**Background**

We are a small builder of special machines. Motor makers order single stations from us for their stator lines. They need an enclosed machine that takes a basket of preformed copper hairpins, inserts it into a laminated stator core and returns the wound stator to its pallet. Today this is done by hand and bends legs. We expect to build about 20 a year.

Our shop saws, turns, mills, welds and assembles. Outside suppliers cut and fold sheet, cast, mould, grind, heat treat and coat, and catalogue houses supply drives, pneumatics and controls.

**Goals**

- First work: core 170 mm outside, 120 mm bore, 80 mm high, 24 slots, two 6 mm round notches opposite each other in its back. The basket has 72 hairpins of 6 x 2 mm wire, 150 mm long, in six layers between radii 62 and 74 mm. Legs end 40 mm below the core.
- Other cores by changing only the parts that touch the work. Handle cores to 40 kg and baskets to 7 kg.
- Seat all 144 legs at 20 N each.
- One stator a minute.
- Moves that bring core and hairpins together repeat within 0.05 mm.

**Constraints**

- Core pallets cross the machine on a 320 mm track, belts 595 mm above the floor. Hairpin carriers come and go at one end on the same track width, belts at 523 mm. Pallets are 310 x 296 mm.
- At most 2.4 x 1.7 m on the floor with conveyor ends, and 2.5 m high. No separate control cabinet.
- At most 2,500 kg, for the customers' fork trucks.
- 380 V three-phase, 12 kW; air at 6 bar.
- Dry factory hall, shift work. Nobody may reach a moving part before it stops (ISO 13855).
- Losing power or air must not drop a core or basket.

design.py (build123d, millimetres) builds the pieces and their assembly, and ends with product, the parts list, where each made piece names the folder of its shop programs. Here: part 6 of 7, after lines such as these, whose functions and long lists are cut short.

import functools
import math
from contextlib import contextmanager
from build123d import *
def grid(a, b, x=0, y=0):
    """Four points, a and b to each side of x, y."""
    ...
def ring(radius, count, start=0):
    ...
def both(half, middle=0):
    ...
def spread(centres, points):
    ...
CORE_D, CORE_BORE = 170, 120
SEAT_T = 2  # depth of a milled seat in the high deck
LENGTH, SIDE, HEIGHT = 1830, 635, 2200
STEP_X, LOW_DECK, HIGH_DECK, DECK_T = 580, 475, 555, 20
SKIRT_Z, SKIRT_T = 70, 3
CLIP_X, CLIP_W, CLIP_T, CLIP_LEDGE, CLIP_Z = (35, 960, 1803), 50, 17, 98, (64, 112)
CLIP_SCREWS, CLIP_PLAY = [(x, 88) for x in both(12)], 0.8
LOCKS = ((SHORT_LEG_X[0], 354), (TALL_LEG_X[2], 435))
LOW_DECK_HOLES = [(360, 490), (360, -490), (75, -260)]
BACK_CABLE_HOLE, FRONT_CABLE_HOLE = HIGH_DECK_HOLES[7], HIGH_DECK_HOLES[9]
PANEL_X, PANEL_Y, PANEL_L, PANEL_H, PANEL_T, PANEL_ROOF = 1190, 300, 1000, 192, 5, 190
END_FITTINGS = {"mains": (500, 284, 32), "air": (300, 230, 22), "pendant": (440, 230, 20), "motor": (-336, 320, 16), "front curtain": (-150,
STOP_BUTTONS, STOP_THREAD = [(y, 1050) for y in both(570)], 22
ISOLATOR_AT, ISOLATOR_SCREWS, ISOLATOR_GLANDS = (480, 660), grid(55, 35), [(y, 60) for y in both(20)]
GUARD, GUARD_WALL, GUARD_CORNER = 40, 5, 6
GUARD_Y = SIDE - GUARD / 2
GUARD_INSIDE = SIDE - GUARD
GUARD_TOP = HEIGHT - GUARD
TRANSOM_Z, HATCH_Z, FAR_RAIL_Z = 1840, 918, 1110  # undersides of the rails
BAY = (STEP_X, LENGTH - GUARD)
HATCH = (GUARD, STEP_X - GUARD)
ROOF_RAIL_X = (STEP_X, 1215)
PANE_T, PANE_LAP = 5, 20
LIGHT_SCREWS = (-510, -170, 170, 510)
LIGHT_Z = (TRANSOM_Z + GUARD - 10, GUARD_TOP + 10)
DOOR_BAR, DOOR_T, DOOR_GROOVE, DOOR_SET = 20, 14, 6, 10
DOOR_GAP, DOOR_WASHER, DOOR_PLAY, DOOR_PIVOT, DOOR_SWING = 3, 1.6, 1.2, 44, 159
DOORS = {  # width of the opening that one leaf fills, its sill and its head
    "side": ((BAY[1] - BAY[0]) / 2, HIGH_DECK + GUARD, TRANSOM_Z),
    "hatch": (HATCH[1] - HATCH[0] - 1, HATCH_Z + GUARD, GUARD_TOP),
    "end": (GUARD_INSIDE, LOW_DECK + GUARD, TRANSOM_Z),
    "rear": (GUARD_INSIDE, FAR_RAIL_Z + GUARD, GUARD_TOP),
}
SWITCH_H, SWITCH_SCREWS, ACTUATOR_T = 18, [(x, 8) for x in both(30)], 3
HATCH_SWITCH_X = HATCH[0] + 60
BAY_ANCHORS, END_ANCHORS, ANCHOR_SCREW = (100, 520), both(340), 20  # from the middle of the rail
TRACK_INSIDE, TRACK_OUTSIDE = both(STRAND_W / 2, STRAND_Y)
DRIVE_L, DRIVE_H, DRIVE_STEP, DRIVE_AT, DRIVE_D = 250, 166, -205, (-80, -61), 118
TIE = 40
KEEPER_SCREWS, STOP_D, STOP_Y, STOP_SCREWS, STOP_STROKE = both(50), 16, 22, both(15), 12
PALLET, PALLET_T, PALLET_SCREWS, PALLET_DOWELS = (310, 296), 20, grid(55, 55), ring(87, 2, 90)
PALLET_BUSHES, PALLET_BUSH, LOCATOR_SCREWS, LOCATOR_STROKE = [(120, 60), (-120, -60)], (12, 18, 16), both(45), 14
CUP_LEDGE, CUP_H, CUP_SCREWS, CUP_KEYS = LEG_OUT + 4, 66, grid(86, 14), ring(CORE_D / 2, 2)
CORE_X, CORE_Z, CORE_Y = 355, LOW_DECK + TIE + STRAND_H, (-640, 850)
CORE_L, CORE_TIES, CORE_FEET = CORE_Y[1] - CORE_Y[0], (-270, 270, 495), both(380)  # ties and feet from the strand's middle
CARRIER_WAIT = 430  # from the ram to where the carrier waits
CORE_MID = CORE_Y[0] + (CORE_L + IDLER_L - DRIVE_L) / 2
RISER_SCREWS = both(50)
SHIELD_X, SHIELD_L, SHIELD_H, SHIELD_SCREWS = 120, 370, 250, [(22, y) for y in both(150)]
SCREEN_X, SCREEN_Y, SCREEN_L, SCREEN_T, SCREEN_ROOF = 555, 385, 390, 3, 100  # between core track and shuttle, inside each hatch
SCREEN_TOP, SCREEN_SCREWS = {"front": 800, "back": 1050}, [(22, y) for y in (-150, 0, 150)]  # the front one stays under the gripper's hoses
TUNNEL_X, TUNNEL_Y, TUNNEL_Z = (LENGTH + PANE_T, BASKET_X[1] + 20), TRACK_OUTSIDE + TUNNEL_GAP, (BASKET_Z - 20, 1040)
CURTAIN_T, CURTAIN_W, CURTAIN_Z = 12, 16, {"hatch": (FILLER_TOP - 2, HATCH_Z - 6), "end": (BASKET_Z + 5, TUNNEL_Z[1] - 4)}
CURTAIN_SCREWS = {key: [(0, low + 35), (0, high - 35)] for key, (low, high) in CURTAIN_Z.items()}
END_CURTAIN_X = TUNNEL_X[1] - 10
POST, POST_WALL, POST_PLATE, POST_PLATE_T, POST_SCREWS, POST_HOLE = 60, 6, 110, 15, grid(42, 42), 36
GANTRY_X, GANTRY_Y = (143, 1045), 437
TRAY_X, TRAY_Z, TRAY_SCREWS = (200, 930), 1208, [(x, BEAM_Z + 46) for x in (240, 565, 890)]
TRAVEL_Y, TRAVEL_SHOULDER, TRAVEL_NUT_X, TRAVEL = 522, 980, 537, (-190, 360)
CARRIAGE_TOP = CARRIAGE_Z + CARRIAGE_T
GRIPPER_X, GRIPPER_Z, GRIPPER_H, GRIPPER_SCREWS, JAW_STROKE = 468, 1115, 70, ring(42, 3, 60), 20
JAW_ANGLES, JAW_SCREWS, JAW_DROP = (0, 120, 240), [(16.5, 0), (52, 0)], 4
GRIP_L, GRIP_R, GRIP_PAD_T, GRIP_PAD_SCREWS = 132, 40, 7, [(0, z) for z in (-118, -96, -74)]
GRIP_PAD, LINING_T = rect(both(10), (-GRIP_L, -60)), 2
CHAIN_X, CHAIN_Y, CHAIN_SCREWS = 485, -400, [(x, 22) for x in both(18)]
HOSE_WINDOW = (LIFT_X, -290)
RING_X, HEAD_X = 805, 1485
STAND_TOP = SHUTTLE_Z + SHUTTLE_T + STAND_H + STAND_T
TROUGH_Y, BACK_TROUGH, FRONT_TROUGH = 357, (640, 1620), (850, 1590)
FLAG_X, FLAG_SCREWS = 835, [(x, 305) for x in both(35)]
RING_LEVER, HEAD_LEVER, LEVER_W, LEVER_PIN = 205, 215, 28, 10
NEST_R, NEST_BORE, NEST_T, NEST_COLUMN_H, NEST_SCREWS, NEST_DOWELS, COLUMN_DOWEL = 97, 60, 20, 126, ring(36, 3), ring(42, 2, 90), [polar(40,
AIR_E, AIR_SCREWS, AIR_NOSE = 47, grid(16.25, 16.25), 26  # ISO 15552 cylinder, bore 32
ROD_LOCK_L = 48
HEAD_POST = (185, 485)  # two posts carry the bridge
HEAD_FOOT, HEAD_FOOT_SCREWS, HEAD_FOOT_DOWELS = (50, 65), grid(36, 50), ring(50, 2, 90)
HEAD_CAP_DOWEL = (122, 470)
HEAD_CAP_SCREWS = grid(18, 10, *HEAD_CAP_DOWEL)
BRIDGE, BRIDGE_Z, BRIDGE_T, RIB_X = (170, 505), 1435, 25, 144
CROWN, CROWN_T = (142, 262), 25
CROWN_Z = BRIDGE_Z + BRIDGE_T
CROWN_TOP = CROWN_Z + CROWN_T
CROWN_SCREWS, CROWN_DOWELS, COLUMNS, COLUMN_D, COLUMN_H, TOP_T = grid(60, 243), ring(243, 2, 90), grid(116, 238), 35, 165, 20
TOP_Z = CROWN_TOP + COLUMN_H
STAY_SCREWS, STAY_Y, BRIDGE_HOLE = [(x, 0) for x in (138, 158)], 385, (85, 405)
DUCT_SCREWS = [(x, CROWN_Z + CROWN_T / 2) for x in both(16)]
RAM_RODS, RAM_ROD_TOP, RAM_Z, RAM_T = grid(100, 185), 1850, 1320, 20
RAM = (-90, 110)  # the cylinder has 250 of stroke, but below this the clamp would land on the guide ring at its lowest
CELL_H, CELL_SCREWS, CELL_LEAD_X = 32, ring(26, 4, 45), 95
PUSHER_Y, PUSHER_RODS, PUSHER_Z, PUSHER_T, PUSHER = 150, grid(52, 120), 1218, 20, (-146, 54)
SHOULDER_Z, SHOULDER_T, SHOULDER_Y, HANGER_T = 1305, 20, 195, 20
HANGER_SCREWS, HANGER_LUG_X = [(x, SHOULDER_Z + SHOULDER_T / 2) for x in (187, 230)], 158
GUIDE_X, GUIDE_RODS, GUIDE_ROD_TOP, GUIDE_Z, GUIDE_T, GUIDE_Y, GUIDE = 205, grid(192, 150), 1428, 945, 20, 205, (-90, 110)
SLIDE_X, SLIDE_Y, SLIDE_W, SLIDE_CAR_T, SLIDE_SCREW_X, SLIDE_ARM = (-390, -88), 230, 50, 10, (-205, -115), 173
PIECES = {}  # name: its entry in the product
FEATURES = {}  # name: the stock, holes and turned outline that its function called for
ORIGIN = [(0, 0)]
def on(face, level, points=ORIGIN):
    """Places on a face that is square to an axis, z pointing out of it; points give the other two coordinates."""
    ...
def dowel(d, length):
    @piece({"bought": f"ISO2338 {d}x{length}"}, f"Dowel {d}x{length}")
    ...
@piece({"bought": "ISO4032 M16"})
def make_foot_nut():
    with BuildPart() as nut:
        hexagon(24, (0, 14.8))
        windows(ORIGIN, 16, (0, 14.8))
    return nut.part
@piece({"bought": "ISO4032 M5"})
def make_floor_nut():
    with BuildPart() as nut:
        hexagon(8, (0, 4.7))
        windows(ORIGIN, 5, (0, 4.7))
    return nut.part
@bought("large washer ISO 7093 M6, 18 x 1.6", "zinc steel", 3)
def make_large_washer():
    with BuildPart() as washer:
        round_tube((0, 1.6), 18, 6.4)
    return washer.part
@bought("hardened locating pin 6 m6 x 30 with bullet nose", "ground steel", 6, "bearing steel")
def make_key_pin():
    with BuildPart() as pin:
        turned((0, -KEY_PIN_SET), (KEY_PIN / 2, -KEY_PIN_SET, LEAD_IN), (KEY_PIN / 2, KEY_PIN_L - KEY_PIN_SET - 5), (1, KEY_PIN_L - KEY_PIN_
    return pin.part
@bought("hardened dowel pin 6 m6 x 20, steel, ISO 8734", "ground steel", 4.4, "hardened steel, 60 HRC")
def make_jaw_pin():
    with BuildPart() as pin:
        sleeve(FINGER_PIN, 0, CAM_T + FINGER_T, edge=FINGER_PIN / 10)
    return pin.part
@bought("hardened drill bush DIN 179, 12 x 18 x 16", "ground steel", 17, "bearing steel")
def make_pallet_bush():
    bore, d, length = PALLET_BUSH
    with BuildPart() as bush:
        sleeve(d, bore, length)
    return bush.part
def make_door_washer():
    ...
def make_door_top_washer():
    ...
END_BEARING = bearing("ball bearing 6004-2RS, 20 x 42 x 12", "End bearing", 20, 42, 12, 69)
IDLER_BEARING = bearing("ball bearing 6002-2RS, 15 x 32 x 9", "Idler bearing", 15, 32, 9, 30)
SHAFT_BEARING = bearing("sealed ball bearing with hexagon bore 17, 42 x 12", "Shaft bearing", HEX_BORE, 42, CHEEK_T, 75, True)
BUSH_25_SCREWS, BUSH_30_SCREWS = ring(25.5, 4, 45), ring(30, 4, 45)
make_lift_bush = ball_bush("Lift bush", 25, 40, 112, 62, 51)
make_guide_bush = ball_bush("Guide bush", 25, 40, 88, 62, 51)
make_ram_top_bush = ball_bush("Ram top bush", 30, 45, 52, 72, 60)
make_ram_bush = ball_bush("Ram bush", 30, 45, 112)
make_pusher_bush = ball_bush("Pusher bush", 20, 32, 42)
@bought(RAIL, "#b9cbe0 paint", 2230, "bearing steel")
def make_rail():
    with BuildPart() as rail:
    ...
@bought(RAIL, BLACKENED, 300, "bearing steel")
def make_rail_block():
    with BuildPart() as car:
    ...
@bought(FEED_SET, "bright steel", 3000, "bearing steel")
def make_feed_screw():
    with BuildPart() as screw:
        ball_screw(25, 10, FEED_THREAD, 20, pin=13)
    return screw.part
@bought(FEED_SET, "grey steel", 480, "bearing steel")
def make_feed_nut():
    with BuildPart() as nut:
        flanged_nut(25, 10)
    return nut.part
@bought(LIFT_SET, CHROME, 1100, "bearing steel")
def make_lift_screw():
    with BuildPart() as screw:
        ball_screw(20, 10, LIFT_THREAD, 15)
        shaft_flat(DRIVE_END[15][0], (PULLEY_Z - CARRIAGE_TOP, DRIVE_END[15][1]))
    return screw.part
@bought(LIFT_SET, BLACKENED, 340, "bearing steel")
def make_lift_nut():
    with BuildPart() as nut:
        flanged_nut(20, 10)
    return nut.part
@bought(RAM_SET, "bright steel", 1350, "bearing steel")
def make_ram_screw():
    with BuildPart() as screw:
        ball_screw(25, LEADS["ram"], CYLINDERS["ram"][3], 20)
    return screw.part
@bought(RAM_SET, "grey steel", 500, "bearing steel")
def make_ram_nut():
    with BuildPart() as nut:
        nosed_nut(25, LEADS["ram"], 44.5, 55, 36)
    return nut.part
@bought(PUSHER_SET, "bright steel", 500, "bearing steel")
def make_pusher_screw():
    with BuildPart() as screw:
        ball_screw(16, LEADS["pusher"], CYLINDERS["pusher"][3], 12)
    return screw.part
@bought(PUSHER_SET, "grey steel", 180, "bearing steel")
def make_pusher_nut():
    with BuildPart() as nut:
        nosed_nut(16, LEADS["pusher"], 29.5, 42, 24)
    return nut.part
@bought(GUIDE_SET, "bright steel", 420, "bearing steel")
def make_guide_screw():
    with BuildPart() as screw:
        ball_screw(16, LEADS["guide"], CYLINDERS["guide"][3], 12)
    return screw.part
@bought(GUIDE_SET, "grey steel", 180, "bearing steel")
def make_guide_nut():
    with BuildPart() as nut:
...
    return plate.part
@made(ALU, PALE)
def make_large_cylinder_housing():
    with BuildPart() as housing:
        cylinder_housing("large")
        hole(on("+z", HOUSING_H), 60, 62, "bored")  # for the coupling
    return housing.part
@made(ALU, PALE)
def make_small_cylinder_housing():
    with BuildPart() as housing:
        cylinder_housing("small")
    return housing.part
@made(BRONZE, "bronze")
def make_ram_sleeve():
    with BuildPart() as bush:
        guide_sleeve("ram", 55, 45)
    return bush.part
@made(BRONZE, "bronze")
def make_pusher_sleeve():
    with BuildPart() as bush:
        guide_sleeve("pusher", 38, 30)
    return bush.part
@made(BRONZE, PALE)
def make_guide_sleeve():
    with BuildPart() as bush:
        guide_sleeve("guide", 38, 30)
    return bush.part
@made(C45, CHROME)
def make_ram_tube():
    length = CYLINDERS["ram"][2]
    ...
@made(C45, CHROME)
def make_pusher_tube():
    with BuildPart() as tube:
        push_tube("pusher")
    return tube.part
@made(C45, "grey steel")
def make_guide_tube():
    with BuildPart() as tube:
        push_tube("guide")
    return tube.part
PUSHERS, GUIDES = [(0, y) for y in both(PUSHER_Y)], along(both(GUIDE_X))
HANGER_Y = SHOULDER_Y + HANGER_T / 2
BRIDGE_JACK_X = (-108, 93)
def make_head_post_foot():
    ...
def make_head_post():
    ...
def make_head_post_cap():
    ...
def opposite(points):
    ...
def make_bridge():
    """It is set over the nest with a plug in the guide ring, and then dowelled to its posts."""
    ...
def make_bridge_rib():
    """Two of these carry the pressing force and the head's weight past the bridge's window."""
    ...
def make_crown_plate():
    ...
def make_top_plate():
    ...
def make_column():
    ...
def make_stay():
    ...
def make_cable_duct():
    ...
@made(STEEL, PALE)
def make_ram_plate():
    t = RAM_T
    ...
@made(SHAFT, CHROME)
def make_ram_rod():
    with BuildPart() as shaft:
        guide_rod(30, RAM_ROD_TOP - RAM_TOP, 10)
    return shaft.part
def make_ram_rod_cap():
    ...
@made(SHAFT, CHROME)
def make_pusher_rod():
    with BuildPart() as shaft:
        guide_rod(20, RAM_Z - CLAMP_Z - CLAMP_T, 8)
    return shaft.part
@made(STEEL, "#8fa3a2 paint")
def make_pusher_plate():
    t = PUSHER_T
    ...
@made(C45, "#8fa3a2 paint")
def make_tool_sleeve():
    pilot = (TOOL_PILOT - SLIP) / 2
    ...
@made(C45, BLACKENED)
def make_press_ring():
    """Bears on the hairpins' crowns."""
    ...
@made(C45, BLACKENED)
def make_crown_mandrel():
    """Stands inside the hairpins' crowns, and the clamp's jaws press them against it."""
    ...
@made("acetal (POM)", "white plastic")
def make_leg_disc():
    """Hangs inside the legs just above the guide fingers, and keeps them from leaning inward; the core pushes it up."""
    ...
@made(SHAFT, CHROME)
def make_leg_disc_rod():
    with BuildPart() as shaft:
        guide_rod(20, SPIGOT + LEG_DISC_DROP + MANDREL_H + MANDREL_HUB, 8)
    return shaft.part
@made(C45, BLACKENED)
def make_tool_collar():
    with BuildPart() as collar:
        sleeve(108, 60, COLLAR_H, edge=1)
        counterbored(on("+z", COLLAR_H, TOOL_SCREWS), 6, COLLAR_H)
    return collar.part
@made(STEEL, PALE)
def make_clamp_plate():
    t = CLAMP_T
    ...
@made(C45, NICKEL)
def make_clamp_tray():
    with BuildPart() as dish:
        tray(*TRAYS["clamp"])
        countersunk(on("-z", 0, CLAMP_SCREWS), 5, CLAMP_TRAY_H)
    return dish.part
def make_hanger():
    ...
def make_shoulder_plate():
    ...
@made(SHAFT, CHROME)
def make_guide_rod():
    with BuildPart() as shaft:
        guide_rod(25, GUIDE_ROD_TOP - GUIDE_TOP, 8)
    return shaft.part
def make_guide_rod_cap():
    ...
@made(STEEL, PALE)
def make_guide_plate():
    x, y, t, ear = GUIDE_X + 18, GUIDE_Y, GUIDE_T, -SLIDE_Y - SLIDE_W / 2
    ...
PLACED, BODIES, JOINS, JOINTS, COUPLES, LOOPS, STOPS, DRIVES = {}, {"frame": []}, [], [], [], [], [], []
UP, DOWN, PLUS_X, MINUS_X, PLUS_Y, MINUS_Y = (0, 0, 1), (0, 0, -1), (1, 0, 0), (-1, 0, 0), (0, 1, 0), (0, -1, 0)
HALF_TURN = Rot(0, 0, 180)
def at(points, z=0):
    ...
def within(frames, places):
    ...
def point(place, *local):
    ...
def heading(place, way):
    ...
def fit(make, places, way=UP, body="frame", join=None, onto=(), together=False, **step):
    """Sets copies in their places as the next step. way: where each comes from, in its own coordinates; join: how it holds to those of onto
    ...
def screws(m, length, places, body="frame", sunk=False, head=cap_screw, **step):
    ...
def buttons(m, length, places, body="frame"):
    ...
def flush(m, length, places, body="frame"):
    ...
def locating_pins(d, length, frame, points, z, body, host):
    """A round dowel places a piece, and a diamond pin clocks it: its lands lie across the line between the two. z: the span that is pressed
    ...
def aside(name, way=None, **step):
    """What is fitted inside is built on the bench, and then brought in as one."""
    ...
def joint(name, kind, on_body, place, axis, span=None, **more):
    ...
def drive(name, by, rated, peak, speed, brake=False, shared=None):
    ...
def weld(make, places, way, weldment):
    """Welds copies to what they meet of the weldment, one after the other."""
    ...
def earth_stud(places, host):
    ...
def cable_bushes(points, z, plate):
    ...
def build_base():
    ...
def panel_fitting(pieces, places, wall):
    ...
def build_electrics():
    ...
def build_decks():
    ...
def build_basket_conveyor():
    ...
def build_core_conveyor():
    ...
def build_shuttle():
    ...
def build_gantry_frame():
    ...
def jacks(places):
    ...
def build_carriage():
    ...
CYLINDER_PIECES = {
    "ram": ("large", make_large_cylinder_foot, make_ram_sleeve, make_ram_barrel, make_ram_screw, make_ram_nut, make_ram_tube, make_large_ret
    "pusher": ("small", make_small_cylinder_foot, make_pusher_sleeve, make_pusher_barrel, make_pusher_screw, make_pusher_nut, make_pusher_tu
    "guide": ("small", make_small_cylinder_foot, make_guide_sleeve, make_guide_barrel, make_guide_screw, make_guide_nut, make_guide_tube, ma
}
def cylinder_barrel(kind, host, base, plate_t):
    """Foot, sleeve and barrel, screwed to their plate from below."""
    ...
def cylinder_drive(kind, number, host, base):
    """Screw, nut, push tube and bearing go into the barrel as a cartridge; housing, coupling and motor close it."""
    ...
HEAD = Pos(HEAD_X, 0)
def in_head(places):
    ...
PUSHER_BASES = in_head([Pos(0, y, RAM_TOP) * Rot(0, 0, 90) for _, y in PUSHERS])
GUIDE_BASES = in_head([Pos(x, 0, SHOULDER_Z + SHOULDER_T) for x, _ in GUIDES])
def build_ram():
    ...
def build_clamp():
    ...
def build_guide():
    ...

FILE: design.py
def build_head():
    ends, caps = [HEAD, HEAD * HALF_TURN], []
    for k, end in enumerate(ends):
        foot, parts = end * Pos(*HEAD_POST), []
        with aside(f"head post {k + 1}", UP):
            weld(make_head_post_foot, foot * Pos(0, 0, HIGH_DECK - SEAT_T), UP, parts)
            weld(make_head_post, foot, UP, parts)
            weld(make_head_post_cap, end * Pos(0, 0, BRIDGE_Z - POST_PLATE_T), UP, parts)
        screws(10, 30, within([foot], on("+z", HIGH_DECK - SEAT_T + POST_PLATE_T, HEAD_FOOT_SCREWS)))
        caps += parts[-1:]
    with aside("head", UP):
        bridge = fit(make_bridge, HEAD * Pos(0, 0, BRIDGE_Z))
        fit(make_bridge_rib, in_head(at(along(both(RIB_X)), BRIDGE_Z)), DOWN, join="weld", onto=bridge)
        cable_bushes(spread([(HEAD_X, 0)], grid(*BRIDGE_HOLE)), CROWN_Z, bridge)
        locating_pins(8, 45, HEAD, CROWN_DOWELS, (BRIDGE_Z + 2, CROWN_Z), "frame", bridge)
        with aside("crown", UP):
            crown = fit(make_crown_plate, HEAD * Pos(0, 0, CROWN_Z))
            fit(make_ram_bush, in_head(at(RAM_RODS, CROWN_Z)), join="glue", onto=crown)
            cylinder_barrel("ram", "frame", HEAD * Pos(0, 0, CROWN_TOP), CROWN_T)
        screws(10, 35, in_head(on("+z", CROWN_TOP, CROWN_SCREWS)), sunk=True)
        fit(make_column, in_head(at(COLUMNS, CROWN_TOP)))
        fit(make_top_plate, HEAD * Pos(0, 0, TOP_Z))
        screws(16, 220, in_head(on("+z", TOP_Z + TOP_T, COLUMNS)))
        fit(make_ram_top_bush, in_head([Pos(x, y, TOP_Z + TOP_T) * Rot(180, 0, 0) for x, y in RAM_RODS]), DOWN)
        screws(5, 16, in_head(on("+z", TOP_Z + TOP_T + 8, spread(RAM_RODS, BUSH_30_SCREWS))), sunk=True)
        with aside("ram", DOWN):
            build_ram()
        capped = opposite(RAM_RODS[-1:])
        fit(make_ram_rod_cap, in_head(at(capped, RAM_ROD_TOP)), body="ram")
        screws(10, 30, in_head(on("+z", RAM_ROD_TOP + 8, capped)), "ram")
        pushers = [cylinder_drive("pusher", k + 1, "ram", base) for k, base in enumerate(PUSHER_BASES)]
        screws(20, 45, in_head(on("-z", PUSHER_Z, PUSHERS)), "pusher")
        build_clamp()
        for k, (end, base) in enumerate(zip(ends, GUIDE_BASES[::-1])):
            hangers = [end * Pos(0, y) for y in both(HANGER_Y)]
            with aside(f"shoulder {k + 1}", heading(end, PLUS_X)):
                fit(make_shoulder_plate, end * Pos(0, 0, SHOULDER_Z))
                fit(make_guide_bush, [end * Pos(x, y, SHOULDER_Z + SHOULDER_T) * Rot(180, 0, 0) for x, y in GUIDE_RODS[2:]], DOWN)
                screws(5, 16, within([end], on("+z", SHOULDER_Z + SHOULDER_T + 8, spread(GUIDE_RODS[2:], BUSH_25_SCREWS))), sunk=True)
                cylinder_barrel("guide", "frame", base, SHOULDER_T)
                fit(make_hanger, hangers)
                buttons(8, 35, within([end], on("+y", SHOULDER_Y + HANGER_T, HANGER_SCREWS) + on("-y", -SHOULDER_Y - HANGER_T, HANGER_SCREWS)))
            screws(8, 55, within(hangers, on("+z", CROWN_Z + 35, [(HANGER_LUG_X, 0)])))
        with aside("guide", DOWN):
            build_guide()
        fit(make_guide_rod_cap, in_head(at(GUIDE_RODS, GUIDE_ROD_TOP)), body="guide")
        buttons(8, 20, in_head(on("+z", GUIDE_ROD_TOP + 4, GUIDE_RODS)), "guide")
        guides = [cylinder_drive("guide", k + 1, "frame", base) for k, base in enumerate(GUIDE_BASES)]
        screws(20, 45, in_head(on("-z", GUIDE_Z, GUIDES)), "guide")
        ram = cylinder_drive("ram", 1, "frame", HEAD * Pos(0, 0, CROWN_TOP))
        stays = [end * Pos(0, y, CROWN_Z) for end in ends for y in both(STAY_Y)]
        fit(make_stay, stays)
        screws(6, 20, within(stays, on("+z", 15, STAY_SCREWS)), sunk=True)
        ducts = [end * Pos(0, CROWN[1]) for end in ends]
        fit(make_cable_duct, ducts, PLUS_Y)
        buttons(5, 12, within(ducts, on("+y", 3, DUCT_SCREWS)))
        jacks([HEAD * Pos(BRIDGE_JACK_X[1], BRIDGE[1], BRIDGE_Z + BRIDGE_T / 2) * HALF_TURN])
    screws(10, 25, in_head(on("+z", CROWN_Z, opposite(HEAD_CAP_SCREWS))), sunk=True)
    fit(dowel(8, 35), in_head(at(opposite([HEAD_CAP_DOWEL]), BRIDGE_Z - POST_PLATE_T + 2)), join="press", onto=caps)
    joint("ram", "slide", "frame", HEAD * Pos(0, 0, RAM_Z), UP, RAM, after={"basket conveyor": CARRIER_WAIT, "guide": GUIDE[0]})
    joint("pusher", "slide", "ram", HEAD * Pos(0, 0, PUSHER_Z), UP, PUSHER, after={"basket conveyor": CARRIER_WAIT})
    joint("guide", "slide", "frame", HEAD * Pos(0, 0, GUIDE_Z), UP, GUIDE, after={"ram": RAM[1]})
    drive("ram", ram, 19000, 29000, 65, True)  # what its motor gives; it presses through the pushers, and the load cell limits it to their force
    drive("pusher", pushers[0], 3590, 10770, 100, True)  # the force of both cylinders, which run in step; one motor is named
    drive("guide", guides[0], 8100, 13500, 80, True)  # the force of both cylinders, which run in step; one motor is named


def door(name, kind, hinge, swing, pieces, rails_met, switch):
    """One leaf; hinge: the foot of the opening at its hinge side, x along the leaf; swing: the way that it opens."""
    make_stile, make_bar, make_pane = pieces
    width, height = leaf(kind)
    place = hinge * Pos(DOOR_GAP, 0, DOOR_WASHER)
    pivot = hinge * Pos(DOOR_PIVOT, 0)
    with aside(name, heading(hinge, (0, swing, 0))):
        fit(make_stile, place, body=name)
        bars = fit(make_bar, [place, place * Pos(0, 0, height) * Rot(180, 0, 0)], PLUS_X, name)
        fit(make_pane, place, PLUS_X, name)
        stile = fit(make_stile, place * Pos(width, 0) * HALF_TURN, MINUS_X, name)
        corner = [(0, DOOR_PORT), (0, height - DOOR_PORT)]
        flush(4, 35, within([place], on("-x", 0, corner) + on("+x", width, corner)), name)
        inside = place * Pos(width - 23, -swing * (DOOR_T + ACTUATOR_T) / 2)
        tag = fit(make_door_actuator, inside * Pos(0, 0, height - 9.5), (0, -swing, 0), name, "glue", stile + bars)
        fit(make_door_strike, inside * Pos(0, 0, 9.5), (0, -swing, 0), name, "glue", stile + bars)
    fit(make_door_washer, pivot, (0, swing, 0))
    fit(make_door_top_washer, pivot * Pos(0, 0, DOOR_WASHER + height + DOOR_PLAY), (0, swing, 0))
    fit(dowel(6, 50), pivot * Pos(0, 0, -GUARD), DOWN, join="press", onto=rails_met)
    fit(dowel(6, 55), pivot * Pos(0, 0, DOORS[kind][2] - DOORS[kind][1] + GUARD - 55), join="press", onto=rails_met)
    joint(name, "hinge", "frame", pivot, (0, 0, swing), (0, DOOR_SWING))  # on upright pins; shut, the magnets of switch and catch hold it with 20 N; it is pulled open by its finger hole
    STOPS.append({"joint": name, "at": 0, "between": tag + switch})


def build_guard():
    bay, hatch, top = sum(BAY) / 2, sum(HATCH) / 2, GUARD_TOP + GUARD / 2
    sides = {1: Pos(0, -GUARD_Y), -1: Pos(0, GUARD_Y)}  # front and back
    wall = lambda x, side: sides[side] * Pos(x, 0) * Rot(0, 0, 90 - 90 * side)
    near, far = Pos(GUARD / 2, 0) * Rot(0, 0, -90), Pos(LENGTH - GUARD / 2, 0) * Rot(0, 0, 90)
    high = lambda place, z: place * Pos(0, 0, z + GUARD / 2)
    flipped = lambda x, side, z: high(sides[side] * Pos(x, 0), z) * Rot(90 - 90 * side, 0, 0)
    with aside("guard", UP):
        tubes = []
        weld(make_front_top_rail, Pos(LENGTH / 2, -GUARD_Y, top), UP, tubes)
        weld(make_near_top_rail, high(near, GUARD_TOP), UP, tubes)
        weld(make_far_top_rail, high(far, GUARD_TOP), UP, tubes)
        weld(make_back_top_rail, Pos(LENGTH / 2, GUARD_Y, top), UP, tubes)
        weld(make_roof_rail, [Pos(x, 0, top) * Rot(0, 0, 90) for x in ROOF_RAIL_X], UP, tubes)
        hatch_posts = [Pos(x, y) * Rot(0, 0, turn) for y in both(GUARD_Y) for x, turn in ((GUARD / 2, 0), (STEP_X - GUARD / 2, 180))]
        weld(make_long_guard_post, hatch_posts, DOWN, tubes)
        weld(make_short_guard_post, at([(LENGTH - GUARD / 2, y) for y in both(GUARD_Y)]), DOWN, tubes)
        weld(make_bay_transom, [high(wall(bay, side), TRANSOM_Z) for side in sides], MINUS_Y, tubes)
        weld(make_end_transom, high(near, TRANSOM_Z), MINUS_Y, tubes)
        weld(make_hatch_rail, [flipped(hatch, side, HATCH_Z) for side in sides], MINUS_Y, tubes)
        weld(make_bay_sill, [flipped(bay, side, HIGH_DECK) for side in sides], MINUS_Y, tubes)
        weld(make_hatch_sill, [high(wall(hatch, side), LOW_DECK) for side in sides], MINUS_Y, tubes)
        weld(make_end_sill, high(near, LOW_DECK), MINUS_Y, tubes)
        weld(make_far_sill, high(far, FAR_RAIL_Z), MINUS_Y, tubes)
        earth_stud(on("-y", GUARD_INSIDE, [(1480, HIGH_DECK + GUARD / 2)]), tubes)
        curtains = [place * Pos(GUARD / 2, 0) for place in hatch_posts]
        fit(make_hatch_curtain, curtains, PLUS_X)
        screws(4, 12, within(curtains, on("+x", CURTAIN_T, CURTAIN_SCREWS["hatch"])), sunk=True)
        for side, face in ((1, "+y"), (-1, "-y")):
            fit(make_hatch_filler, Pos(0, side * (PANE_T / 2 - GUARD_INSIDE)), (0, side, 0))
            buttons(5, 10, on(face, side * (PANE_T - GUARD_INSIDE), FILLER_HOLES))
        lights = [wall(bay, side) * Pos(0, GUARD / 2) for side in sides]
        for side, light in zip(sides, lights):
            fit(make_bay_light, light, path=[[0, side * 100, 0], [0, 0, -HEIGHT]])
        fit(make_end_light, near * Pos(0, GUARD / 2), PLUS_Y)
        buttons(5, 10, within([*lights, near * Pos(0, GUARD / 2)], on("+y", PANE_T, [(x, z) for x in LIGHT_SCREWS for z in LIGHT_Z])))
        rails_only = [name for name in tubes if "post" not in name]
        double = [("front", wall(bay, 1), "side", BAY_HALF), ("back", wall(bay, -1), "side", BAY_HALF), ("near", near, "end", GUARD_INSIDE), ("far", far, "rear", GUARD_INSIDE)]
        leaves = {"side": (make_side_door_stile, make_side_door_rail, make_side_door_pane), "hatch": (make_hatch_door_stile, make_hatch_door_rail, make_hatch_door_pane),
                  "end": (make_end_door_stile, make_end_door_rail, make_end_door_pane), "rear": (make_rear_door_stile, make_end_door_rail, make_rear_door_pane)}
        for name, middle, kind, half in double:
            switch = door_stops(middle, kind)
            for hand, label in ((1, "left"), (-1, "right")):
                hinge = middle * Pos(-hand * half, PIVOT_Y, DOORS[kind][1]) * Rot(0, 0, 90 - 90 * hand)
                door(f"{name} {label} door", kind, hinge, -hand, leaves[kind], rails_only, switch)
        for side, name in ((1, "front"), (-1, "back")):
            switch = door_stops(wall(HATCH_SWITCH_X, side), "hatch")
            hinge = sides[side] * Pos(HATCH[1], side * PIVOT_Y, DOORS["hatch"][1]) * HALF_TURN
            door(f"{name} hatch door", "hatch", hinge, side, leaves["hatch"], rails_only, switch)
        anchors = [wall(bay + x, side) * Pos(0, GUARD / 2, HIGH_DECK) for side in sides for x in BAY_ANCHORS] + [near * Pos(x, GUARD / 2, LOW_DECK) for x in END_ANCHORS]
        fit(make_corner_bracket, anchors, PLUS_Y)
        screws(5, 10, within(anchors, on("+y", 5, [(0, ANCHOR_SCREW)])))
    screws(5, 16, within(anchors, on("+z", 5, [(0, ANCHOR_SCREW)])), travel=HEIGHT)


def door_stops(place, kind):
    """The catch on the sill and the switch under the head, where the leaves' free edges meet."""
    sill, head = (place * Pos(0, 0, z) for z in DOORS[kind][1:])
    fit(make_door_catch, sill)
    screws(4, 20, within([sill], on("+z", SWITCH_H, SWITCH_SCREWS)), sunk=True)
    switch = fit(make_door_switch, head, DOWN)
    screws(4, 20, within([head], on("-z", -SWITCH_H, SWITCH_SCREWS)), sunk=True)
    return switch


def build_tunnel():
    """The end pane with its controls, and the tunnel that is bonded to it."""
    outside, sides = LENGTH + PANE_T, ((-1, "-y"), (1, "+y"))
    with aside("tunnel", PLUS_X):
        panes = fit(make_end_pane, Pos(LENGTH, 0))
        panel_fitting(STOP_BUTTON, on("+x", outside, STOP_BUTTONS), PANE_T)
        fit(make_isolator, on("+x", outside, [ISOLATOR_AT]))
        buttons(5, 12, on("-x", LENGTH, ISOLATOR_HOLES))
        panes += fit(make_tunnel_side, at([(0, y) for y in both(TUNNEL_Y + PANE_T / 2)]), PLUS_X, join="glue", onto=panes)
        fit(make_tunnel_roof, Pos(0, 0, TUNNEL_Z[1]), join="glue", onto=panes)
        for side, face in sides:
            fit(make_end_curtain, Pos(END_CURTAIN_X, side * TUNNEL_Y) * Rot(0, 0, -90 * side), PLUS_X)
            buttons(4, 12, on(face, side * (TUNNEL_Y + PANE_T), spread([(END_CURTAIN_X, 0)], CURTAIN_SCREWS["end"])))
    buttons(5, 12, on("+x", outside, END_PANE_SCREWS))
    for side, face in sides:
        for place, way in zip(on(face, side * TRACK_OUTSIDE, TUNNEL_HOLES), ([0, 0, -DRIVE_H], [80, 0, 0])):
            fit(make_tunnel_spacer, place, path=[way])
        buttons(5, 25, on(face, side * (TUNNEL_Y + PANE_T), TUNNEL_HOLES))


def build_covers():
    for k, make in enumerate((make_near_roof_pane, make_middle_roof_pane, make_far_roof_pane)):
        fit(make, Pos(0, 0, HEIGHT))
        buttons(5, 10, on("+z", HEIGHT + PANE_T, roof_screws(k)))
    for side, face in ((-1, "-y"), (1, "+y")):
        with aside(f"skirt at {face}", path=[[0, side * 8, 0], [0, 0, -25], [0, side * 25, 0], [LENGTH + 10, 0, 0]]):  # under the core conveyor's drive
            skirt = fit(make_side_skirt, Pos(0, side * (SIDE - SKIRT_T / 2)))
            earth_stud(on("+y" if side < 0 else "-y", side * (SIDE - SKIRT_T), [(760, 310)]), skirt)
        clips = [Pos(x, side * (SIDE - SKIRT_T)) * Rot(0, 0, 90 + 90 * side) for x in CLIP_X]
        fit(make_skirt_clip, clips, MINUS_Y)
        screws(5, 20, within(clips, on("-y", -CLIP_T, CLIP_SCREWS)), sunk=True)
        fit(make_panel_lock, on(face, side * SIDE, LOCKS))


def build():
    build_base()
    build_electrics()
    build_decks()
    build_basket_conveyor()
    build_shuttle()
    risers = [Pos(CORE_X, CORE_MID + y, LOW_DECK) for y in CORE_FEET]
    fit(make_track_riser, risers)
    screws(8, 50, within(risers, on("+z", TIE, along(RISER_SCREWS))), sunk=True)
    fit(make_track_shield, Pos(SHIELD_X, 0, LOW_DECK))
    screws(6, 12, on("+z", LOW_DECK + 2, spread([(SHIELD_X, 0)], SHIELD_SCREWS)))
    screens = [Pos(SCREEN_X, y, LOW_DECK) * HALF_TURN for y in both(SCREEN_Y)]
    fit(make_front_hatch_screen, screens[:1])
    fit(make_back_hatch_screen, screens[1:])
    screws(6, 12, within(screens, on("+z", SCREEN_T, SCREEN_SCREWS)))
    build_gantry_frame()
    build_carriage()
    build_head()
    build_guard()
    build_tunnel()
    build_core_conveyor()
    build_covers()
    wire()


def copies(name):
    make, places = PLACED[name]
    return [place * make() for place in places]

def entry(name):
    """A piece's entry; a bought unit lists its threads."""
    threads = []
    for f in FEATURES.get(name, []) if "grams" in PIECES[name] else []:
        if f["kind"] == "thread":
            threads.append({key: value for key, value in f.items() if key != "kind"})
        elif f["kind"] == "tapped":
            threads.append({"male": False, "d": f["d"], "pitch": f["pitch"], "from": point(f["place"]), "to": point(f["place"], 0, 0, -f["depth"])})
    return {**PIECES[name], **({"threads": threads} if threads else {})}


# ================================================================ cables and hoses
# Ties, clips, plugs, push-in fittings and the drag chains round the moving loops are left off
CABLES = []
GREY, PALE_BLUE = "#9fb0ae plastic", "#b9cbd6 plastic"
MAINS, POWER, HYBRID, DATA, SIGNAL = (16, "black rubber"), (10, GREY), (8, GREY), (6, GREY), (5, GREY)  # diameter, finish
AIR_MAIN, AIR_LINK, HOSE, DOOR_LEAD = (12, PALE_BLUE), (10, PALE_BLUE), (6, PALE_BLUE), (5, "#e4e9e7 plastic")
EARTH = (5, "#b5c93a plastic")
BEND = 3.3  # radius over diameter
WAY_Y, LOW_WAY, CROSS_WAY, HIGH_WAY, STEP_WAY = 515, 340, 400, 490, 620  # under the decks: beside the panels; under, between and over the bearers; across at the step
END_WAY = 1708  # across at the far end
GUARD_WAY = 18  # from the inside of the guard's rails


def corners_of(route, body="frame"):
    """(body, point) along a route. A name changes the body; None keeps that coordinate of the point before."""
    found = []
    for item in route:
        if isinstance(item, str):
            body = item
        else:
            found.append((body, Vector([list(found[-1][1])[k] if v is None else v for k, v in enumerate(item)])))
    return found


def cable(kind, *route):
    """Straight runs with round bends; between two bodies it hangs in a free loop."""
    (d, finish), stops, through = kind, corners_of(route), []
    for k, (body, here) in enumerate(stops):
        ways = [(b[1] - a[1]).normalized() for a, b in zip(stops[max(k - 1, 0):k + 1], stops[max(k - 1, 0) + 1:k + 2]) if a[0] == b[0]]
        setback = BEND * d * math.tan(math.radians(ways[0].get_angle(ways[-1])) / 2)
        marks = [(here - ways[0] * setback, ways[0]), (here + ways[1] * setback, ways[1])] if setback > 1 else [(here, ways[0])]
        through += [[body, [round(v, 1) for v in p], [round(v, 3) + 0 for v in way]] for p, way in marks]
    CABLES.append({"d": d, "finish": finish, "through": through})


def lead(kind, start, end):
    """A cable whose two halves are each given from their own end."""
    cable(kind, *start, *(tuple(p) for _, p in reversed(corners_of(end))))


def loom(trunk, *members):
    """Cables side by side along a trunk; each member: its kind, its way to the trunk and its way on."""
    stops, thickest = corners_of(trunk), max(kind[0] for kind, _, _ in members)
    ways = [(b - a).normalized() for (_, a), (_, b) in zip(stops, stops[1:])]
    outer = len(members) - (len(members) > 6)
    lanes = ring(thickest / 2 / math.sin(math.pi / outer), outer) + ORIGIN
    for (kind, before, after), lane in zip(members, lanes):
        shift, beside = Plane((0, 0, 0), z_dir=ways[0]).from_local_coords(lane), []
        for (body, here), way_in, way_out in zip(stops, ways[:1] + ways, ways + ways[-1:]):
            shift -= way_in * shift.dot(way_out) / (1 + way_in.dot(way_out))
            beside += [body, tuple(here + shift)]
            shift -= way_out * shift.dot(way_out)
        cable(kind, *before, *beside, *after)


def placed(make, number=1):
    return PLACED[make.title][1][number - 1]


def pin(make, number=1, z=20, x=0, out=WAY_Y):
    """From a unit's terminals straight out to the cable way."""
    start = point(placed(make, number), make.terminals[0] + x, make.terminals[1], z)
    return [tuple(start), (None, math.copysign(out, start[1]), None)]


def port(place, at, way, length):
    """The last straight run into a socket, in the coordinates of its piece."""
    return [tuple(point(place, *(Vector(at) + Vector(way) * length))), tuple(point(place, *at))]


def hanging(body, run, drop=80):
    """A slack loop that hangs down, and rises again to a run on a moving body."""
    x, y, z = run[0]
    return [(None, None, z - drop), body, (x, y, z - drop), *run]


def fitting(key, x):
    return (x, *END_FITTINGS[key][:2])


def round_panels(kind, start, x, end):
    """From the back panel round one end of both to the front one."""
    lead(kind, [*start, (x, None, None), (None, end[1][1], None)], end)


def wire_supply():
    """Mains as far as the drives: the isolator comes first, outside the machine."""
    supply, feed = (port(placed(make_isolator), (ISOLATOR_END, *gland), PLUS_X, 90)[::-1] for gland in ISOLATOR_GLANDS)
    cable(MAINS, *supply)
    lead(MAINS, [*feed, (LENGTH + 100, None, LOW_WAY + 50), fitting("mains", LENGTH + 100)], pin(make_breaker, out=END_FITTINGS["mains"][0]))
    lead(POWER, pin(make_breaker, z=-25, out=480), pin(make_contactor, 1, -25, out=480))
    lead(POWER, pin(make_contactor, 1, out=480), pin(make_contactor, 2, out=480))
    lead(HYBRID, pin(make_breaker, z=-52, out=480), pin(make_power_supply, z=-52, out=480))
    row = sorted(((make, k + 1) for make in (make_servo_drive, make_ram_drive, make_inverter) for k in range(len(PLACED[make.title][1]))), key=lambda unit: placed(*unit).position.X)
    feeds = [(make_contactor, 2), *((make_branch_breaker, k) for k in (1, 2, 3))]
    groups = row[:8:-1], row[8:3:-1], row[3::-1]
    for k, (pair, group) in enumerate(zip(zip(feeds, feeds[1:]), groups)):
        lead(POWER, *(pin(*unit, (-25, 20)[k % 2], out=460) for unit in pair))
        round_panels(HYBRID, pin(*pair[1], -40, out=WAY_Y + 10 * k), END_WAY + 10 * k, pin(*group[0], -37, out=WAY_Y + 10 * k))
        for n, units in enumerate(zip(group, group[1:])):
            lead(HYBRID, *(pin(*unit, (-46, -37)[n % 2]) for unit in units))
    return row, groups


def wire_panels():
    """Field bus, stop circuit, 24 V and air."""
    row, groups = wire_supply()
    for k, (kind, source, z) in enumerate(((DATA, make_plc, -20), (SIGNAL, make_safety_controller, -57))):
        round_panels(kind, pin(source, z=-57, x=4, out=WAY_Y + 8 * k), STEP_WAY - 20 - 8 * k, pin(*row[0], z, 4))
        for first, second in zip(row, row[1:]):
            lead(kind, pin(*first, z, -4), pin(*second, z, 4))
    for k, group in enumerate(groups):  # each on a 24 V fuse of its own
        round_panels(SIGNAL, pin(make_power_supply, z=-40 + 9 * k, x=4, out=WAY_Y + 16), STEP_WAY - 36 - 8 * k, pin(*group[-1], 7, 4, WAY_Y + 16 - 8 * k))
        for first, second in zip(group[1:], group):
            lead(SIGNAL, pin(*first, 7, -4), pin(*second, 7, 4))
    for k, unit in enumerate((make_safety_controller, make_plc)):
        lead(SIGNAL, pin(make_power_supply, z=10 + 10 * k, out=465), pin(unit, z=10 + 10 * k, x=-4, out=465))
    fan = port(placed(make_filter_fan), (0, 0, -FAN_L), DOWN, 30)
    lead(SIGNAL, [*pin(make_power_supply, z=30, out=WAY_Y - 10), (fan[0][0], None, None), (None, fan[0][1] + 60, None)], fan[::-1])
    for k, unit in enumerate(((make_contactor, 1), (make_contactor, 2), (make_air_unit, 1), (make_valve_island, 1), (make_plc, 1))):
        lead(SIGNAL, pin(make_safety_controller, z=-57 + 6 * k, x=-4, out=490), pin(*unit, -57 + 6 * k, -4, 490))
    lead(DATA, pin(make_plc, z=-57, x=-4, out=450), pin(make_valve_island, z=-57, x=4, out=450))
    lead(SIGNAL, pin(make_plc, z=-50, x=-4, out=440), pin(make_air_unit, z=-52, x=4, out=440))
    for k, (kind, unit) in enumerate(((DATA, make_plc), (SIGNAL, make_safety_controller))):  # the pendant's screen, and its stop
        y, z = END_FITTINGS["pendant"][:2]
        lead(kind, pin(unit, z=-24, x=-4, out=530 + 8 * k), [(LENGTH - 16, y - 8 * k + 4, z), (END_WAY + 50 + 8 * k, None, None), (None, 530 + 8 * k, None)])
    lead(AIR_MAIN, [fitting("air", LENGTH + 30), (END_WAY + 30, None, None), (None, 530, 185), (PANEL_X - 200, None, None)], pin(make_air_unit, z=-30, out=530))
    lead(AIR_LINK, pin(make_air_unit, out=460), pin(make_valve_island, z=28, out=460))


def valve(k):
    return pin(make_valve_island, z=(-50, -43, -36, -29, -22, 10)[k // 2], x=(-4, 4)[k % 2], out=500 + 4 * k)


def sensor(k):
    return pin(make_plc, z=(-50, -43, -36, -29, -22, 8, 15, 22, 29)[k], x=4, out=502 + 5 * k)


def wire_conveyors():
    box, (x, y) = port(placed(make_worm_motor, 2), (-12, -WORM_L - 30, -144), MINUS_X, 68), LOW_DECK_HOLES[0]
    cable(HYBRID, *pin(make_inverter, 1, out=WAY_Y + 25), (x - 15, None, None), (None, y, None), (None, None, LOW_DECK + GUARD + 5), (None, box[0][1], None), (None, None, box[0][2]), *box)
    cable(HYBRID, *pin(make_inverter, 2, out=WAY_Y + 20), (LENGTH - 110, None, END_FITTINGS["motor"][1]), fitting("motor", LENGTH - 110), fitting("motor", placed(make_worm_motor, 1).position.X - 12))
    for k, (kind, source) in enumerate(((HOSE, valve), (SIGNAL, sensor))):
        for n, (make, socket) in enumerate(((make_pallet_stop, (-15, 14 + 14 * k, -60)), (make_locator, (20, 14 * k - 7, LOCATOR_Z[0])))):
            basket, core = (port(placed(make, number), socket, DOWN, drop + 8 * k)[::-1] for number, drop in ((1, 45 - 15 * n), (2, 35 + 80 * n)))
            lead(kind, [*source(9 * n - 2 * k * n), (None, None, LOW_WAY + 8 * k)], [*basket, (None, WAY_Y, None), (None, None, LOW_WAY + 8 * k)])
            lane = CORE_X + 45 - 9 * k - 18 * n
            lead(kind, [*source(9 * n - 2 * k * n + 1), (lane, None, None)], [*core, (lane, 140, None), (None, None, LOW_WAY - 10)])


def across(make, number):
    """From a drive up and over both panels."""
    return [*pin(make, number), (None, None, CROSS_WAY)]


def air_ports(make, stroke):
    """Both ports of a cylinder, and the sensor in its groove."""
    return [port(placed(make), (x, y, z), PLUS_Y, 44 - y) for x, y, z in ((0, AIR_E / 2 - 10, -14), (0, AIR_E / 2 - 10, -80 - stroke), (12, 22, -60))]


def wire_shuttle():
    cable(HYBRID, *across(make_servo_drive, 1), *port(placed(make_feed_motor, 1), (0, 52, 57), PLUS_Y, SHUTTLE_SCREW_Z - 52 - CROSS_WAY))
    (x, y), low, high = BACK_CABLE_HOLE, HIGH_DECK + 16, HIGH_DECK + 100
    front, rear, switch = air_ports(make_ring_cylinder, 80)
    level = front[0][2]
    loom([(x, y, CROSS_WAY), (None, None, high), (x - 90, TROUGH_Y, None), (x - 190, None, low), (FLAG_X - 50, None, None),
          "shuttle", (FLAG_X - 50, None, high), (FLAG_X + 25, None, None), (None, None, level), (front[0][0], None, None), (None, TROUGH_Y - 35, None)],
         (HOSE, [*valve(2), (x - 100, None, None), (None, None, CROSS_WAY)], front),
         (HOSE, [*valve(3), (x - 90, None, None), (None, None, CROSS_WAY)], rear),
         (SIGNAL, [*sensor(2), (x - 80, None, None), (None, None, CROSS_WAY)], switch))


def wire_gantry():
    grommet_z, tray_y, bracket_z = post_holes(LOW_DECK)[1][1], -GANTRY_Y - 88, CARRIAGE_TOP + 92
    socket = port(placed(make_feed_motor, 2), (0, 46, 78), UP, 75)
    cable(HYBRID, *across(make_servo_drive, 4), (GANTRY_X[1], GANTRY_Y, None), (None, None, grommet_z), (None, TRAVEL_Y, None), (socket[0][0], None, None), *socket)
    to_front = [(STEP_WAY, None, None)]
    x, y = HOSE_WINDOW

    def to_gripper(k):
        jaw_port = port(placed(make_gripper), (8 * k - 8, -70, GRIPPER_H / 2), MINUS_Y, 130)
        return [(x + 8 * k - 8, y - 6, None), *hanging("lift", jaw_port)]

    motor = port(placed(make_geared_motor, 1), (0, 42, 151), PLUS_Y, 32)
    camera = port(placed(make_camera), (0, -14.5, -20), MINUS_Y, -y - 21.5)
    loom([(STEP_WAY, -GANTRY_Y, LOW_WAY - 20), (GANTRY_X[0], None, None), (None, None, grommet_z), (None, tray_y, None), (None, None, TRAY_Z + 15), (CHAIN_X + 270, None, None),
          "travel", (CHAIN_X + 270, None, bracket_z), (CHAIN_X - 15, None, None), (None, CHAIN_Y + 30, None)],
         (HYBRID, [*pin(make_servo_drive, 2, out=WAY_Y + 15), (STEP_WAY + 90, None, None)], [(None, y + 50, None), (motor[0][0], None, None), (None, 0, None), *motor]),
         (DATA, [*sensor(3), *to_front], [(x, y + 7, None), (None, None, camera[0][2]), *camera]),
         (HOSE, [*valve(4), *to_front], to_gripper(0)), (HOSE, [*valve(5), *to_front], to_gripper(1)), (SIGNAL, [*sensor(4), *to_front], to_gripper(2)))


def wire_head():
    top, (hole_x, hole_y) = CROWN_Z + 55, BRIDGE_HOLE
    post = lambda side: [(HEAD_X + side * (HEAD_POST[0] + 1), side * HEAD_POST[1], HIGH_WAY), (None, None, top)]
    up = lambda start: [*start, (None, None, HIGH_WAY)]
    over = lambda number: [*across(make_servo_drive, number), (None, HEAD_POST[1], None), (None, None, HIGH_WAY)]

    def to_pusher(side):
        socket = port(placed(make_pusher_motor, 1 + (side > 0)), (13 * side, 36, 65), (side, 0, 0), 90)
        return [(socket[0][0], side * (hole_y + 10), None), (None, None, TOP_Z + 60), "ram", *socket]

    def to_slide(side, make, key):
        socket = port(placed(make), (SLIDE_X[0] + 125, 28 * side, SLIDE_MOTOR_Z[key]), (0, side, 0), 45)
        return [(HEAD_X - hole_x, side * (hole_y - 15), None), *hanging("guide", socket, 50)]

    def to_ram_motor(k):
        x, y, d, drop = RAM_PLUGS[k]
        plug = port(placed(make_ram_motor), (x + 1 - 1.9 * d, y, RAM_MOTOR_Z - 65 - drop), MINUS_X, 36)
        return [(HEAD_X - 268 + 11 * k, -330, None), (None, -60, None), (None, None, TOP_Z + 110), (*plug[0][:2], TOP_Z + 190), *plug]

    def to_clamp(k, socket):
        return [(HEAD_X + hole_x + 8 * k, hole_y - 8 * k, None), *hanging("ram", [(socket[0][0], HEAD_LEVER + 70, socket[0][2]), *socket])]

    near_guide, far_guide = (port(placed(make_geared_motor, n), (0, 42, 151), PLUS_Y, 32) for n in (2, 3))
    loom(post(-1),
         (POWER, up(pin(make_ram_drive, z=12, out=WAY_Y + 12)), to_ram_motor(1)), (HYBRID, up(pin(make_servo_drive, 3)), to_slide(-1, make_front_slide_motor, "front")),
         (DATA, up(pin(make_ram_drive, z=23)), to_ram_motor(2)), (HYBRID, up(pin(make_servo_drive, 5)), to_pusher(-1)),
         (SIGNAL, up(pin(make_ram_drive, z=31, out=WAY_Y - 10)), to_ram_motor(0)),
         (HYBRID, up(pin(make_servo_drive, 6)), [(HEAD_X - 280, -330, None), (None, near_guide[0][1], None), (None, None, near_guide[0][2]), *near_guide]))
    cell = port(placed(make_load_cell), (35, 0, CELL_H / 2), PLUS_X, CELL_LEAD_X - 35)
    rear = lambda start: [*start, (None, None, LOW_WAY), (HEAD_X + 60, None, None), (None, None, HIGH_WAY)]
    clamp = air_ports(make_clamp_cylinder, 50)
    loom(post(1),
         (HYBRID, over(9), [(None, None, far_guide[0][2]), *far_guide]), (HYBRID, over(8), to_pusher(1)), (HYBRID, over(7), to_slide(1, make_back_slide_motor, "back")),
         (HOSE, rear(valve(6)), to_clamp(0, clamp[0])), (HOSE, rear(valve(7)), to_clamp(1, clamp[1])), (SIGNAL, rear(sensor(5)), to_clamp(2, clamp[2])),
         (SIGNAL, rear(sensor(6)), [(HEAD_X + hole_x - 10, hole_y + 10, None), *hanging("ram", [(cell[0][0], CROWN[1] + 40, RAM_Z - 25), (None, 0, None), *cell])]),
         (HOSE, rear(valve(8)), to_clamp(-1, port(placed(make_rod_lock), (0, AIR_E / 2 - 10, ROD_LOCK_L / 2), PLUS_Y, 30))))


def wire_doors():
    """The six switches in series, along the inside of the guard."""
    def ends(number):
        return [port(placed(make_door_switch, number), (x, GUARD / 2 - 1, -9), PLUS_Y, GUARD_WAY + 1) for x in both(35)]

    front, back, near, far, front_hatch, back_hatch = map(ends, range(1, 7))
    (x, y), side, corner_x, post_x = BACK_CABLE_HOLE, GUARD_INSIDE - GUARD_WAY, LENGTH - GUARD - GUARD_WAY, STEP_X - GUARD / 2
    low, high = TRANSOM_Z - 9, GUARD_TOP - 9
    cable(DOOR_LEAD, *pin(make_safety_controller, z=20, out=505), (x, None, None), (None, None, CROSS_WAY), (None, y + 22, None), (None, None, HIGH_DECK + 50), (None, side, None), (corner_x, None, None), (None, None, high), *far[1])
    cable(DOOR_LEAD, *far[0][::-1], (None, -side, None), (None, None, low), *front[1])
    cable(DOOR_LEAD, *front[0][::-1], (post_x, None, None), (None, None, high), *front_hatch[1])
    cable(DOOR_LEAD, *front_hatch[0][::-1], (None, None, low), *near[1])
    cable(DOOR_LEAD, *near[0][::-1], (back_hatch[1][0][0], side, None), *back_hatch[1])
    cable(DOOR_LEAD, *back_hatch[0][::-1], (post_x, None, None), (None, None, low), *back[1])


def wire_curtains():
    """Each bar and each stop button has its own lead, down through the nearest deck hole or in through a gland."""
    ways = []
    for number in range(1, 5):
        place = placed(make_hatch_curtain, number)
        front, side = place.position.Y < 0, 1 if number % 4 < 2 else -1
        x, y = LOW_DECK_HOLES[front]
        bar = port(place, (CURTAIN_T / 2, CURTAIN_W / 2 * side, CURTAIN_Z["hatch"][0] + 12), (0, side, 0), 70)[::-1]
        way = [(None, None, LOW_DECK + 20), (x + 8 + 12 * (number % 2), y, None), (None, None, LOW_WAY - 4 - 6 * number)]
        ways.append([*bar, *way, *[(STEP_WAY - 60, None, None), (None, WAY_Y, None)] * front])
    for number, key in enumerate(("front curtain", "back curtain"), 1):
        bar = port(placed(make_end_curtain, number), (CURTAIN_T / 2, 0, CURTAIN_Z["end"][0]), DOWN, 100)[::-1]
        ways.append([*bar, fitting(key, END_CURTAIN_X), fitting(key, END_WAY + 8 * number), (None, WAY_Y + 8 * number, None)])
    for number, (x, y) in enumerate((FRONT_CABLE_HOLE, BACK_CABLE_HOLE), 1):
        button = port(placed(STOP_BUTTON[0], number), (0, 0, -STOP_L), DOWN, 30)[::-1]
        ways.append([*button, (None, None, HIGH_DECK + 70), *[(x + 8, None, None)] * (y > 0), (x + 8, y + math.copysign(15, y), None), (None, None, CROSS_WAY if y > 0 else LOW_WAY - 10), (None, WAY_Y + 25, None), *[(None, None, LOW_WAY)] * (y > 0)])
    for k, way in enumerate(ways):
        lead(SIGNAL, way, pin(make_safety_controller, z=(-50, -43, -36, -29, -22, 8, 14, 32)[k], x=4))


def wire_earth():
    """Frame, the three loose skirts, both decks and the guard have a stud and a wire of their own; the rest is welded or bolted on through bare faces."""
    lead(HYBRID[:1] + EARTH[1:], pin(make_breaker, z=-38, out=495), pin(make_earth_bar, z=28, out=495))
    x, y = BACK_CABLE_HOLE
    ways = [(60, []), (70, [(None, WAY_Y, None)]), (150, []), (190, []), (45, [(x - 20, y + 10, HIGH_DECK + 50), (None, None, CROSS_WAY + 10), (None, WAY_Y, None), (None, None, LOW_WAY - 60)]), (75, [(STEP_WAY - 80, None, None), (None, WAY_Y, None)]), (85, [])]
    for k, (length, way) in enumerate(ways):
        lead(EARTH, [*port(placed(make_earth_stud, k + 1), (0, 0, STUD_L), UP, length)[::-1], *way], pin(make_earth_bar, z=(-56, -48, -40, -32, -24, 9, 17)[k], out=470 + 6 * k))


def wire():
    wire_panels()
    wire_conveyors()
    wire_shuttle()
    wire_gantry()
    wire_head()
    wire_doors()
    wire_curtains()
    wire_earth()


# ================================================================ the cycle
STATIONS = {f"{track} {unit}": stroke for track in ("core", "basket") for unit, stroke in (("stop", STOP_STROKE), ("locator", LOCATOR_STROKE))}
GRIP_SPREAD, CARRY_LIFT = CORE_BORE / 2 - GRIP_R - GRIP_PAD_T - LINING_T, 30
NEST_TOP = STAND_TOP + NEST_COLUMN_H + 2 * NEST_T
CUP_LIFT, NEST_LIFT = (seat_z + 30 - (GRIPPER_Z - JAW_DROP - GRIP_L) for seat_z in (CORE_Z + PALLET_T + CUP_LEDGE, NEST_TOP))  # the fingers end 30 over the core's underside

if __name__ == "__main__":
    build()
    assembly = Compound(children=[
        *copies("Sill"),  # Sill
        *copies("Cross member"),  # Cross member
        *copies("Floor plate"),  # Floor plate
        *copies("Earth stud"),  # Earth stud
        *copies("Short leg"),  # Short leg
        *copies("Tall leg"),  # Tall leg
        *copies("Bearer leg"),  # Bearer leg
        *copies("Bearer"),  # Bearer
        *copies("Low rail"),  # Low rail
        *copies("High rail"),  # High rail
        *copies("Bearer pad"),  # Bearer pad
        *copies("Inner rail"),  # Inner rail
        *copies("Deck pad"),  # Deck pad
        *copies("Near skirt"),  # Near skirt
        *copies("Foot pad"),  # Foot pad
        *copies("Foot"),  # Foot
        *copies("Foot nut"),  # Foot nut
        *copies("Control panel"),  # Control panel
        *copies("Servo drive"),  # Servo drive
        *copies("Inverter"),  # Inverter
        *copies("Ram drive"),  # Ram drive
        *copies("Screw M5x8"),  # Screw M5x8
        *copies("Screw M6x12"),  # Screw M6x12
        *copies("Breaker"),  # Breaker
        *copies("Contactor"),  # Contactor
        *copies("Branch breaker"),  # Branch breaker
        *copies("Power supply"),  # Power supply
        *copies("Earth bar"),  # Earth bar
        *copies("Safety controller"),  # Safety controller
        *copies("PLC"),  # PLC
        *copies("Valve island"),  # Valve island
        *copies("Air unit"),  # Air unit
        *copies("Far skirt"),  # Far skirt
        *copies("Mains gland"),  # Mains gland
        *copies("Mains gland nut"),  # Mains gland nut
        *copies("Air inlet"),  # Air inlet
        *copies("Air inlet nut"),  # Air inlet nut
        *copies("Pendant socket"),  # Pendant socket
        *copies("Pendant socket nut"),  # Pendant socket nut
        *copies("Motor gland"),  # Motor gland
        *copies("Motor gland nut"),  # Motor gland nut
        *copies("Curtain gland"),  # Curtain gland
        *copies("Curtain gland nut"),  # Curtain gland nut
        *copies("Filter fan"),  # Filter fan
        *copies("Screw M4x12"),  # Screw M4x12
        *copies("Button screw M5x12"),  # Button screw M5x12
        *copies("Low deck"),  # Low deck
        *copies("Cable bush"),  # Cable bush
        *copies("Grommet"),  # Grommet
        *copies("Countersunk screw M10x40"),  # Countersunk screw M10x40
        *copies("High deck"),  # High deck
        *copies("Blanking plug"),  # Blanking plug
        *copies("Dowel 8x30"),  # Dowel 8x30
        *copies("Feed screw"),  # Feed screw
        *copies("Feed nut"),  # Feed nut
        *copies("Shuttle nut bracket"),  # Shuttle nut bracket
        *copies("Screw M6x25"),  # Screw M6x25
        *copies("Feed retainer"),  # Feed retainer
        *copies("Thrust bearing 20 inner ring"),  # Thrust bearing 20 inner ring
        *copies("Thrust bearing 20 outer ring"),  # Thrust bearing 20 outer ring
        *copies("Lock nut M20"),  # Lock nut M20
        *copies("Coupling 17 to 19"),  # Coupling 17 to 19
        *copies("Feed housing"),  # Feed housing
        *copies("Screw M6x20"),  # Screw M6x20
        *copies("Feed motor"),  # Feed motor
        *copies("Feed rotor"),  # Feed rotor
        *copies("End bearing inner ring"),  # End bearing inner ring
        *copies("End bearing outer ring"),  # End bearing outer ring
        *copies("End block"),  # End block
        *copies("Countersunk screw M8x30"),  # Countersunk screw M8x30
        *copies("Screw M10x30"),  # Screw M10x30
        *copies("Basket strand"),  # Basket strand
        *copies("Idler tongue"),  # Idler tongue
        *copies("Drive tongue"),  # Drive tongue
        *copies("Button screw M6x25"),  # Button screw M6x25
        *copies("Outer idler cheek"),  # Outer idler cheek
        *copies("Pale outer drive cheek"),  # Pale outer drive cheek
        *copies("Idler axle"),  # Idler axle
        *copies("Idler bearing inner ring"),  # Idler bearing inner ring
        *copies("Idler bearing outer ring"),  # Idler bearing outer ring
        *copies("Idler pulley"),  # Idler pulley
        *copies("Snub axle"),  # Snub axle
        *copies("Snub roller"),  # Snub roller
        *copies("Shaft bearing inner ring"),  # Shaft bearing inner ring
        *copies("Shaft bearing outer ring"),  # Shaft bearing outer ring
        *copies("Drive pulley"),  # Drive pulley
        *copies("Idler wall"),  # Idler wall
        *copies("Pale drive wall"),  # Pale drive wall
        *copies("Basket belt"),  # Basket belt
        *copies("Inner idler cheek"),  # Inner idler cheek
        *copies("Pale inner drive cheek"),  # Pale inner drive cheek
        *copies("Button screw M5x40"),  # Button screw M5x40
        *copies("Screw M5x60"),  # Screw M5x60
        *copies("Track tie"),  # Track tie
        *copies("Drive shaft"),  # Drive shaft
        *copies("Shaft sleeve"),  # Shaft sleeve
        *copies("Sleeve collar"),  # Sleeve collar
        *copies("Button screw M8x60"),  # Button screw M8x60
        *copies("Worm motor"),  # Worm motor
        *copies("Worm output"),  # Worm output
        *copies("Shaft cap"),  # Shaft cap
        *copies("Button screw M6x16"),  # Button screw M6x16
        *copies("Pallet stop"),  # Pallet stop
        *copies("Stop pin"),  # Stop pin
        *copies("Screw M6x45"),  # Screw M6x45
        *copies("Locator"),  # Locator
        *copies("Locator pins"),  # Locator pins
        *copies("Screw M6x16"),  # Screw M6x16
        *copies("Pallet keeper"),  # Pallet keeper
        *copies("Corner bracket"),  # Corner bracket
        *copies("Screw M5x16"),  # Screw M5x16
        *copies("Tunnel floor"),  # Tunnel floor
        *copies("Button screw M5x20"),  # Button screw M5x20
        *copies("Floor nut"),  # Floor nut
        *copies("Track bracket"),  # Track bracket
        *copies("Carrier base"),  # Carrier base
        *copies("Carrier post"),  # Carrier post
        *copies("Screw M8x25"),  # Screw M8x25
        *copies("Carrier riser"),  # Carrier riser
        *copies("Pallet"),  # Pallet
        *copies("Pallet bush"),  # Pallet bush
        *copies("Dowel 8x60"),  # Dowel 8x60
        *copies("Carrier ring"),  # Carrier ring
        *copies("Countersunk screw M6x75"),  # Countersunk screw M6x75
        *copies("Carrier column"),  # Carrier column
        *copies("Set screw M6x35"),  # Set screw M6x35
        *copies("Carrier top"),  # Carrier top
        *copies("Dowel 6x20"),  # Dowel 6x20
        *copies("Screw M8x20"),  # Screw M8x20
        *copies("Basket drum"),  # Basket drum
        *copies("Countersunk screw M5x20"),  # Countersunk screw M5x20
        *copies("Basket rim"),  # Basket rim
        *copies("Countersunk screw M5x30"),  # Countersunk screw M5x30
        *copies("Rail"),  # Rail
        *copies("Rail block"),  # Rail block
        *copies("Screw M5x20"),  # Screw M5x20
        *copies("Back trough"),  # Back trough
        *copies("Front trough"),  # Front trough
        *copies("Buffer block"),  # Buffer block
        *copies("Screw M6x60"),  # Screw M6x60
        *copies("End buffer"),  # End buffer
        *copies("Shuttle plate"),  # Shuttle plate
        *copies("Stand post"),  # Stand post
        *copies("Chain plate"),  # Chain plate
        *copies("Stand plate"),  # Stand plate
        *copies("Ring post"),  # Ring post
        *copies("Nest column"),  # Nest column
        *copies("Dowel 8x25"),  # Dowel 8x25
        *copies("Dowel 6x50"),  # Dowel 6x50
        *copies("Nest disc"),  # Nest disc
        *copies("Key pin"),  # Key pin
        *copies("Core pilot"),  # Core pilot
        *copies("Pilot cap"),  # Pilot cap
        *copies("Screw M12x30"),  # Screw M12x30
        *copies("Ring cylinder bracket"),  # Ring cylinder bracket
        *copies("Screw M5x25"),  # Screw M5x25
        *copies("Ring cylinder"),  # Ring cylinder
        *copies("Ring piston"),  # Ring piston
        *copies("Ring yoke"),  # Ring yoke
        *copies("Ring tray"),  # Ring tray
        *copies("Ring cam"),  # Ring cam
        *copies("Crank pin"),  # Crank pin
        *copies("Large washer"),  # Large washer
        *copies("Finger"),  # Finger
        *copies("Dowel 6x35"),  # Dowel 6x35
        *copies("Diamond pin 6x35"),  # Diamond pin 6x35
